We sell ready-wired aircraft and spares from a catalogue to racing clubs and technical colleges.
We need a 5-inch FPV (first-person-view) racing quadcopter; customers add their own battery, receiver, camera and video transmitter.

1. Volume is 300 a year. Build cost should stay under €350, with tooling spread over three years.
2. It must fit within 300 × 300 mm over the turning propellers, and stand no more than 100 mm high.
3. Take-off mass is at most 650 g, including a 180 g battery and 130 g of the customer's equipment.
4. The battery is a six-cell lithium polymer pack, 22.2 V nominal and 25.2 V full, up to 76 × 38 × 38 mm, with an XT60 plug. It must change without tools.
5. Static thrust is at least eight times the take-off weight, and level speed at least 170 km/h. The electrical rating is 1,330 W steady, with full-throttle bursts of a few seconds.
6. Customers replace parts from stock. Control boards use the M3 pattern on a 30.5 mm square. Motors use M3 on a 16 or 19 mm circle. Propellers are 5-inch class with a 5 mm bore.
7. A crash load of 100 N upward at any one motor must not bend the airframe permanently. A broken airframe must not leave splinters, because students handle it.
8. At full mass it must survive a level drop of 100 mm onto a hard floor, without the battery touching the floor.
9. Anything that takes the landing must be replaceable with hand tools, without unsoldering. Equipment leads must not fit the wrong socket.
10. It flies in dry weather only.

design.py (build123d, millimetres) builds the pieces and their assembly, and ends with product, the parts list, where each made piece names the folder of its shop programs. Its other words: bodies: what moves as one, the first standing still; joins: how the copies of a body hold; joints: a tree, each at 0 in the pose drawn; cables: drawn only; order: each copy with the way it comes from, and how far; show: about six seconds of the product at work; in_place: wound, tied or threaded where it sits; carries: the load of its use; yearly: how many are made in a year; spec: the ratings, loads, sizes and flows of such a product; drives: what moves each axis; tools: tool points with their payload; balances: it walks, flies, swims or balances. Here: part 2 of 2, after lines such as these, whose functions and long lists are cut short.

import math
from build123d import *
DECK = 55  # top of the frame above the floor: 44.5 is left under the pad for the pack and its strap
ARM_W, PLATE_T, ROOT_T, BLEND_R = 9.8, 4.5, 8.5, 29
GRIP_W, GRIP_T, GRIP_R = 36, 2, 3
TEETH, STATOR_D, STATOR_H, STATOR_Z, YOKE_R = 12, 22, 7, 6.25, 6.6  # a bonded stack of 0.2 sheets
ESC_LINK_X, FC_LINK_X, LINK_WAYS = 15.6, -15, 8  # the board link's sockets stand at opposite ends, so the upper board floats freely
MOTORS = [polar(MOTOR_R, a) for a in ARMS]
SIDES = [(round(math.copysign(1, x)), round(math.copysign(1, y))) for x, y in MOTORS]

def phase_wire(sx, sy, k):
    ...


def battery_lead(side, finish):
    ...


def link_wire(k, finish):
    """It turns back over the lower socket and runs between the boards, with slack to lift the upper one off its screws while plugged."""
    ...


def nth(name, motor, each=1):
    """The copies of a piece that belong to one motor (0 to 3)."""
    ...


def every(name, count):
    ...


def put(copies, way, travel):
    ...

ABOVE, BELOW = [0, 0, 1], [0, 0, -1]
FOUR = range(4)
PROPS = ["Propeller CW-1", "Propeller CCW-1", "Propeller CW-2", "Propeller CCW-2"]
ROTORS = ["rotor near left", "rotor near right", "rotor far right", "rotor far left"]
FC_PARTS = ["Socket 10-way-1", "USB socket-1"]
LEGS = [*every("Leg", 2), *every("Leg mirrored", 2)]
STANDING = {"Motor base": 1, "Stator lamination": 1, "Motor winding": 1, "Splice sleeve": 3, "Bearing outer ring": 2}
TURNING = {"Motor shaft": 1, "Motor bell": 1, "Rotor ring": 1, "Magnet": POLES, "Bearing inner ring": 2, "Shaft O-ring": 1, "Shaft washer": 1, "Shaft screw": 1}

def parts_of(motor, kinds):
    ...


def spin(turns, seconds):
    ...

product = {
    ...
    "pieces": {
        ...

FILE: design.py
        "Tape wrap": {"bought": "cloth harness tape 19 mm", "material": "fabric", "finish": "#232324 fabric", "grams": 0.3},
        "Wire sleeve": {"bought": "heat-shrink sleeve 6.4 x 22", "material": "rubber", "finish": "black rubber", "grams": 0.2},
        "Battery strap": {"bought": "battery strap 20 x 270, coated hook-and-loop webbing with buckle", "material": "fabric", "finish": "#222323 fabric", "grams": 6},  # its buckle is steel
    },
    "bodies": {
        "airframe": ["Frame-1"],
        **{ROTORS[m]: [PROPS[m], f"Propeller nut-{m + 1}", *parts_of(m, TURNING)] for m in FOUR},
    },
    "joins": [
        *[[screw, f"Motor base-{m + 1}", "glue"] for m in FOUR for screw in nth("Motor screw", m, 3)],  # threadlocker, which a key undoes
        *[[tape, "Frame-1", "glue"] for tape in every("Tape wrap", 4)],
        *[[screw, "Frame-1", "glue"] for screw in every("Stack screw", 4)],  # threadlocker
        ["Grip pad-1", "Frame-1", "glue"],
        ["Battery strap-1", "Frame-1", "linked"],
        *[[part, "Flight controller-1", "solder"] for part in [*FC_PARTS, "Socket 8-way-2"]],
        *[[part, "Speed controller-1", "solder"] for part in ["Socket 8-way-1", *every("Phase joint", 12), *every("Battery joint", 2)]],
        *[[f"Link plug-{k}", f"Socket 8-way-{k}", "press"] for k in (1, 2)],  # a friction lock that fingers undo
        *[["Capacitor-1", joint, "solder"] for joint in every("Battery joint", 2)],
        ["Cable tie-1", "Capacitor-1", "tie"],
    ],
    "joints": [{"name": name, "type": "hinge", "on": "airframe", "moves": name, "at": [x, y, DECK + STATOR_Z], "axis": [0, 0, 1]} for name, (x, y) in zip(ROTORS, MOTORS)],
    # 0.0055 N m an ampere: 15 A steady, 37 A peak. Each propeller lifts 1.6 N at 9,500 rpm, which hovers 650 g, and 16 N at 30,000 rpm and 0.2 N m.
    "drives": [{"joint": ROTORS[m], "by": [f"Motor winding-{m + 1}", f"Rotor ring-{m + 1}"], "rated": 0.08, "peak": 0.2, "speed": 180000, "brake": False} for m in FOUR],
    "tools": [{"on": "Frame-1", "at": [0, 0, DECK - ROOT_T - GRIP_T], "payload_kg": 0.13}],
    "balances": True,
    "carries": [{"on": ["Frame-1"], "newtons": 3.3}],  # pack and payload, which hang in the strap
    # Rails. Battery: a six-cell pack on the XT60, 22.2 V (25.2 full), 60 A steady and 148 A for seconds, by the two 12 AWG leads to the speed controller.
    # There: 10 V, 0.2 A for the gate drivers and 3.3 V, 0.06 A for their processors; two 0.2 milliohm shunts read the current.
    # The eight link wires take battery, ground and that reading up to the flight controller, and bring the four motor signals down; one is spare.
    # There: 9 V, 1 A for video and 5 V, 1 A for the receiver, each with its own ground, to the equipment socket; 3.3 V, 0.17 A for processor, gyroscope, barometer, memory and overlay.
    # On the bench USB feeds that 5 V alone: it and the converter each come in through a diode, so neither feeds the other. A TVS array clamps the USB lines at their socket.
    # The bridges lose about 7 W hot at 60 A, a rise of 35 K in the propellers' wash, and 35 W at 148 A, about 4 K a second.
    # Each motor: three half bridges of 40 V, 1.8 milliohm MOSFETs behind 15 ohm gate resistors, and three 20 AWG wires. No encoder: the back EMF on those wires gives the rotor's angle.
    # No brake, stop button or fuse: the radio disarms the motors, loss of signal does too, and pulling the XT60 cuts all power.
    # Pack, receiver, camera and video transmitter are the pilot's. The pack plugs in; the rest is soldered to the equipment lead, which comes loose and isn't drawn.
    "cables": [
        *[phase_wire(sx, sy, k) for sx, sy in SIDES for k in range(3)],
        battery_lead(-1, "black rubber"),
        battery_lead(1, "#d0202c rubber"),
        *[link_wire(k, f"{colour} plastic") for k, colour in enumerate(["red", *["black"] * (LINK_WAYS - 1)])],
    ],
    "order": [
        {"put": ["Frame-1"]},
        put(LEGS, BELOW, 12), put(every("Leg nut", 4), BELOW, 10), put([*every("Leg cap screw", 2), *every("Leg pan screw", 2)], ABOVE, 16),
        put(every("Stack screw", 4), BELOW, 35), put(["Grip pad-1"], BELOW, 5),
        *[put(parts_of(m, STANDING | TURNING), ABOVE, 10) for m in FOUR], put(every("Motor screw", 12), BELOW, 12),
        {"put": every("Wire sleeve", 4), "in_place": "threaded"},  # shrunk on while the motor is still on the bench
        {"group": "lower board", "steps": [{"put": ["Speed controller-1"]}, put(["Socket 8-way-1"], ABOVE, 5), put(every("Lower grommet", 4), BELOW, 8)]},
        put(["@lower board"], ABOVE, 25),
        put([*every("Phase joint", 12), *every("Battery joint", 2)], ABOVE, 8),  # melted on with an iron, round the wires and the capacitor's legs
        put(["Battery plug-1"], [-1, 0, 0], 20), put(["Capacitor-1"], [-1, 0, 0], 6),
        {"put": ["Cable tie-1"], "in_place": "tied"},
        {"put": every("Tape wrap", 4), "in_place": "wound"},
        {"group": "upper board", "steps": [{"put": ["Flight controller-1"]}, put(["Socket 8-way-2"], BELOW, 5), put(FC_PARTS, ABOVE, 5), put(every("Upper grommet", 4), BELOW, 10),
                                           {"put": ["Link plug-2"], "path": [[3.2, 0, 0], [0, 0, -5]]}]},
        put(["@upper board"], ABOVE, 20), put(["Link plug-1"], [1, 0, 0], 8), put(every("Stack nut", 4), ABOVE, 10),
        {"put": ["Battery strap-1"], "in_place": "threaded"},
        put(PROPS, ABOVE, 20), put(every("Propeller nut", 4), ABOVE, 12),
    ],
    "show": [spin((1, 1, 1, 1), 1.2), spin((4, 4, 4, 4), 1.2), spin((8, 6, 6, 8), 1.2), spin((12, 10, 8, 10), 1.2), spin((16, 12, 12, 12), 1.2)],
    "spec": {
        "grams": 315,
        "size": [272, None, 89],
        "volts": 22.2,
        "watts": 1330,
        "mates": [["Frame-1", "holes 30.5"]],
        "loads": [{"on": "Motor shaft-1", "newtons": 16, "way": [0, 0, 1]}],  # one rotor's full thrust; in flight the craft's inertia takes it, not the legs
    },
}
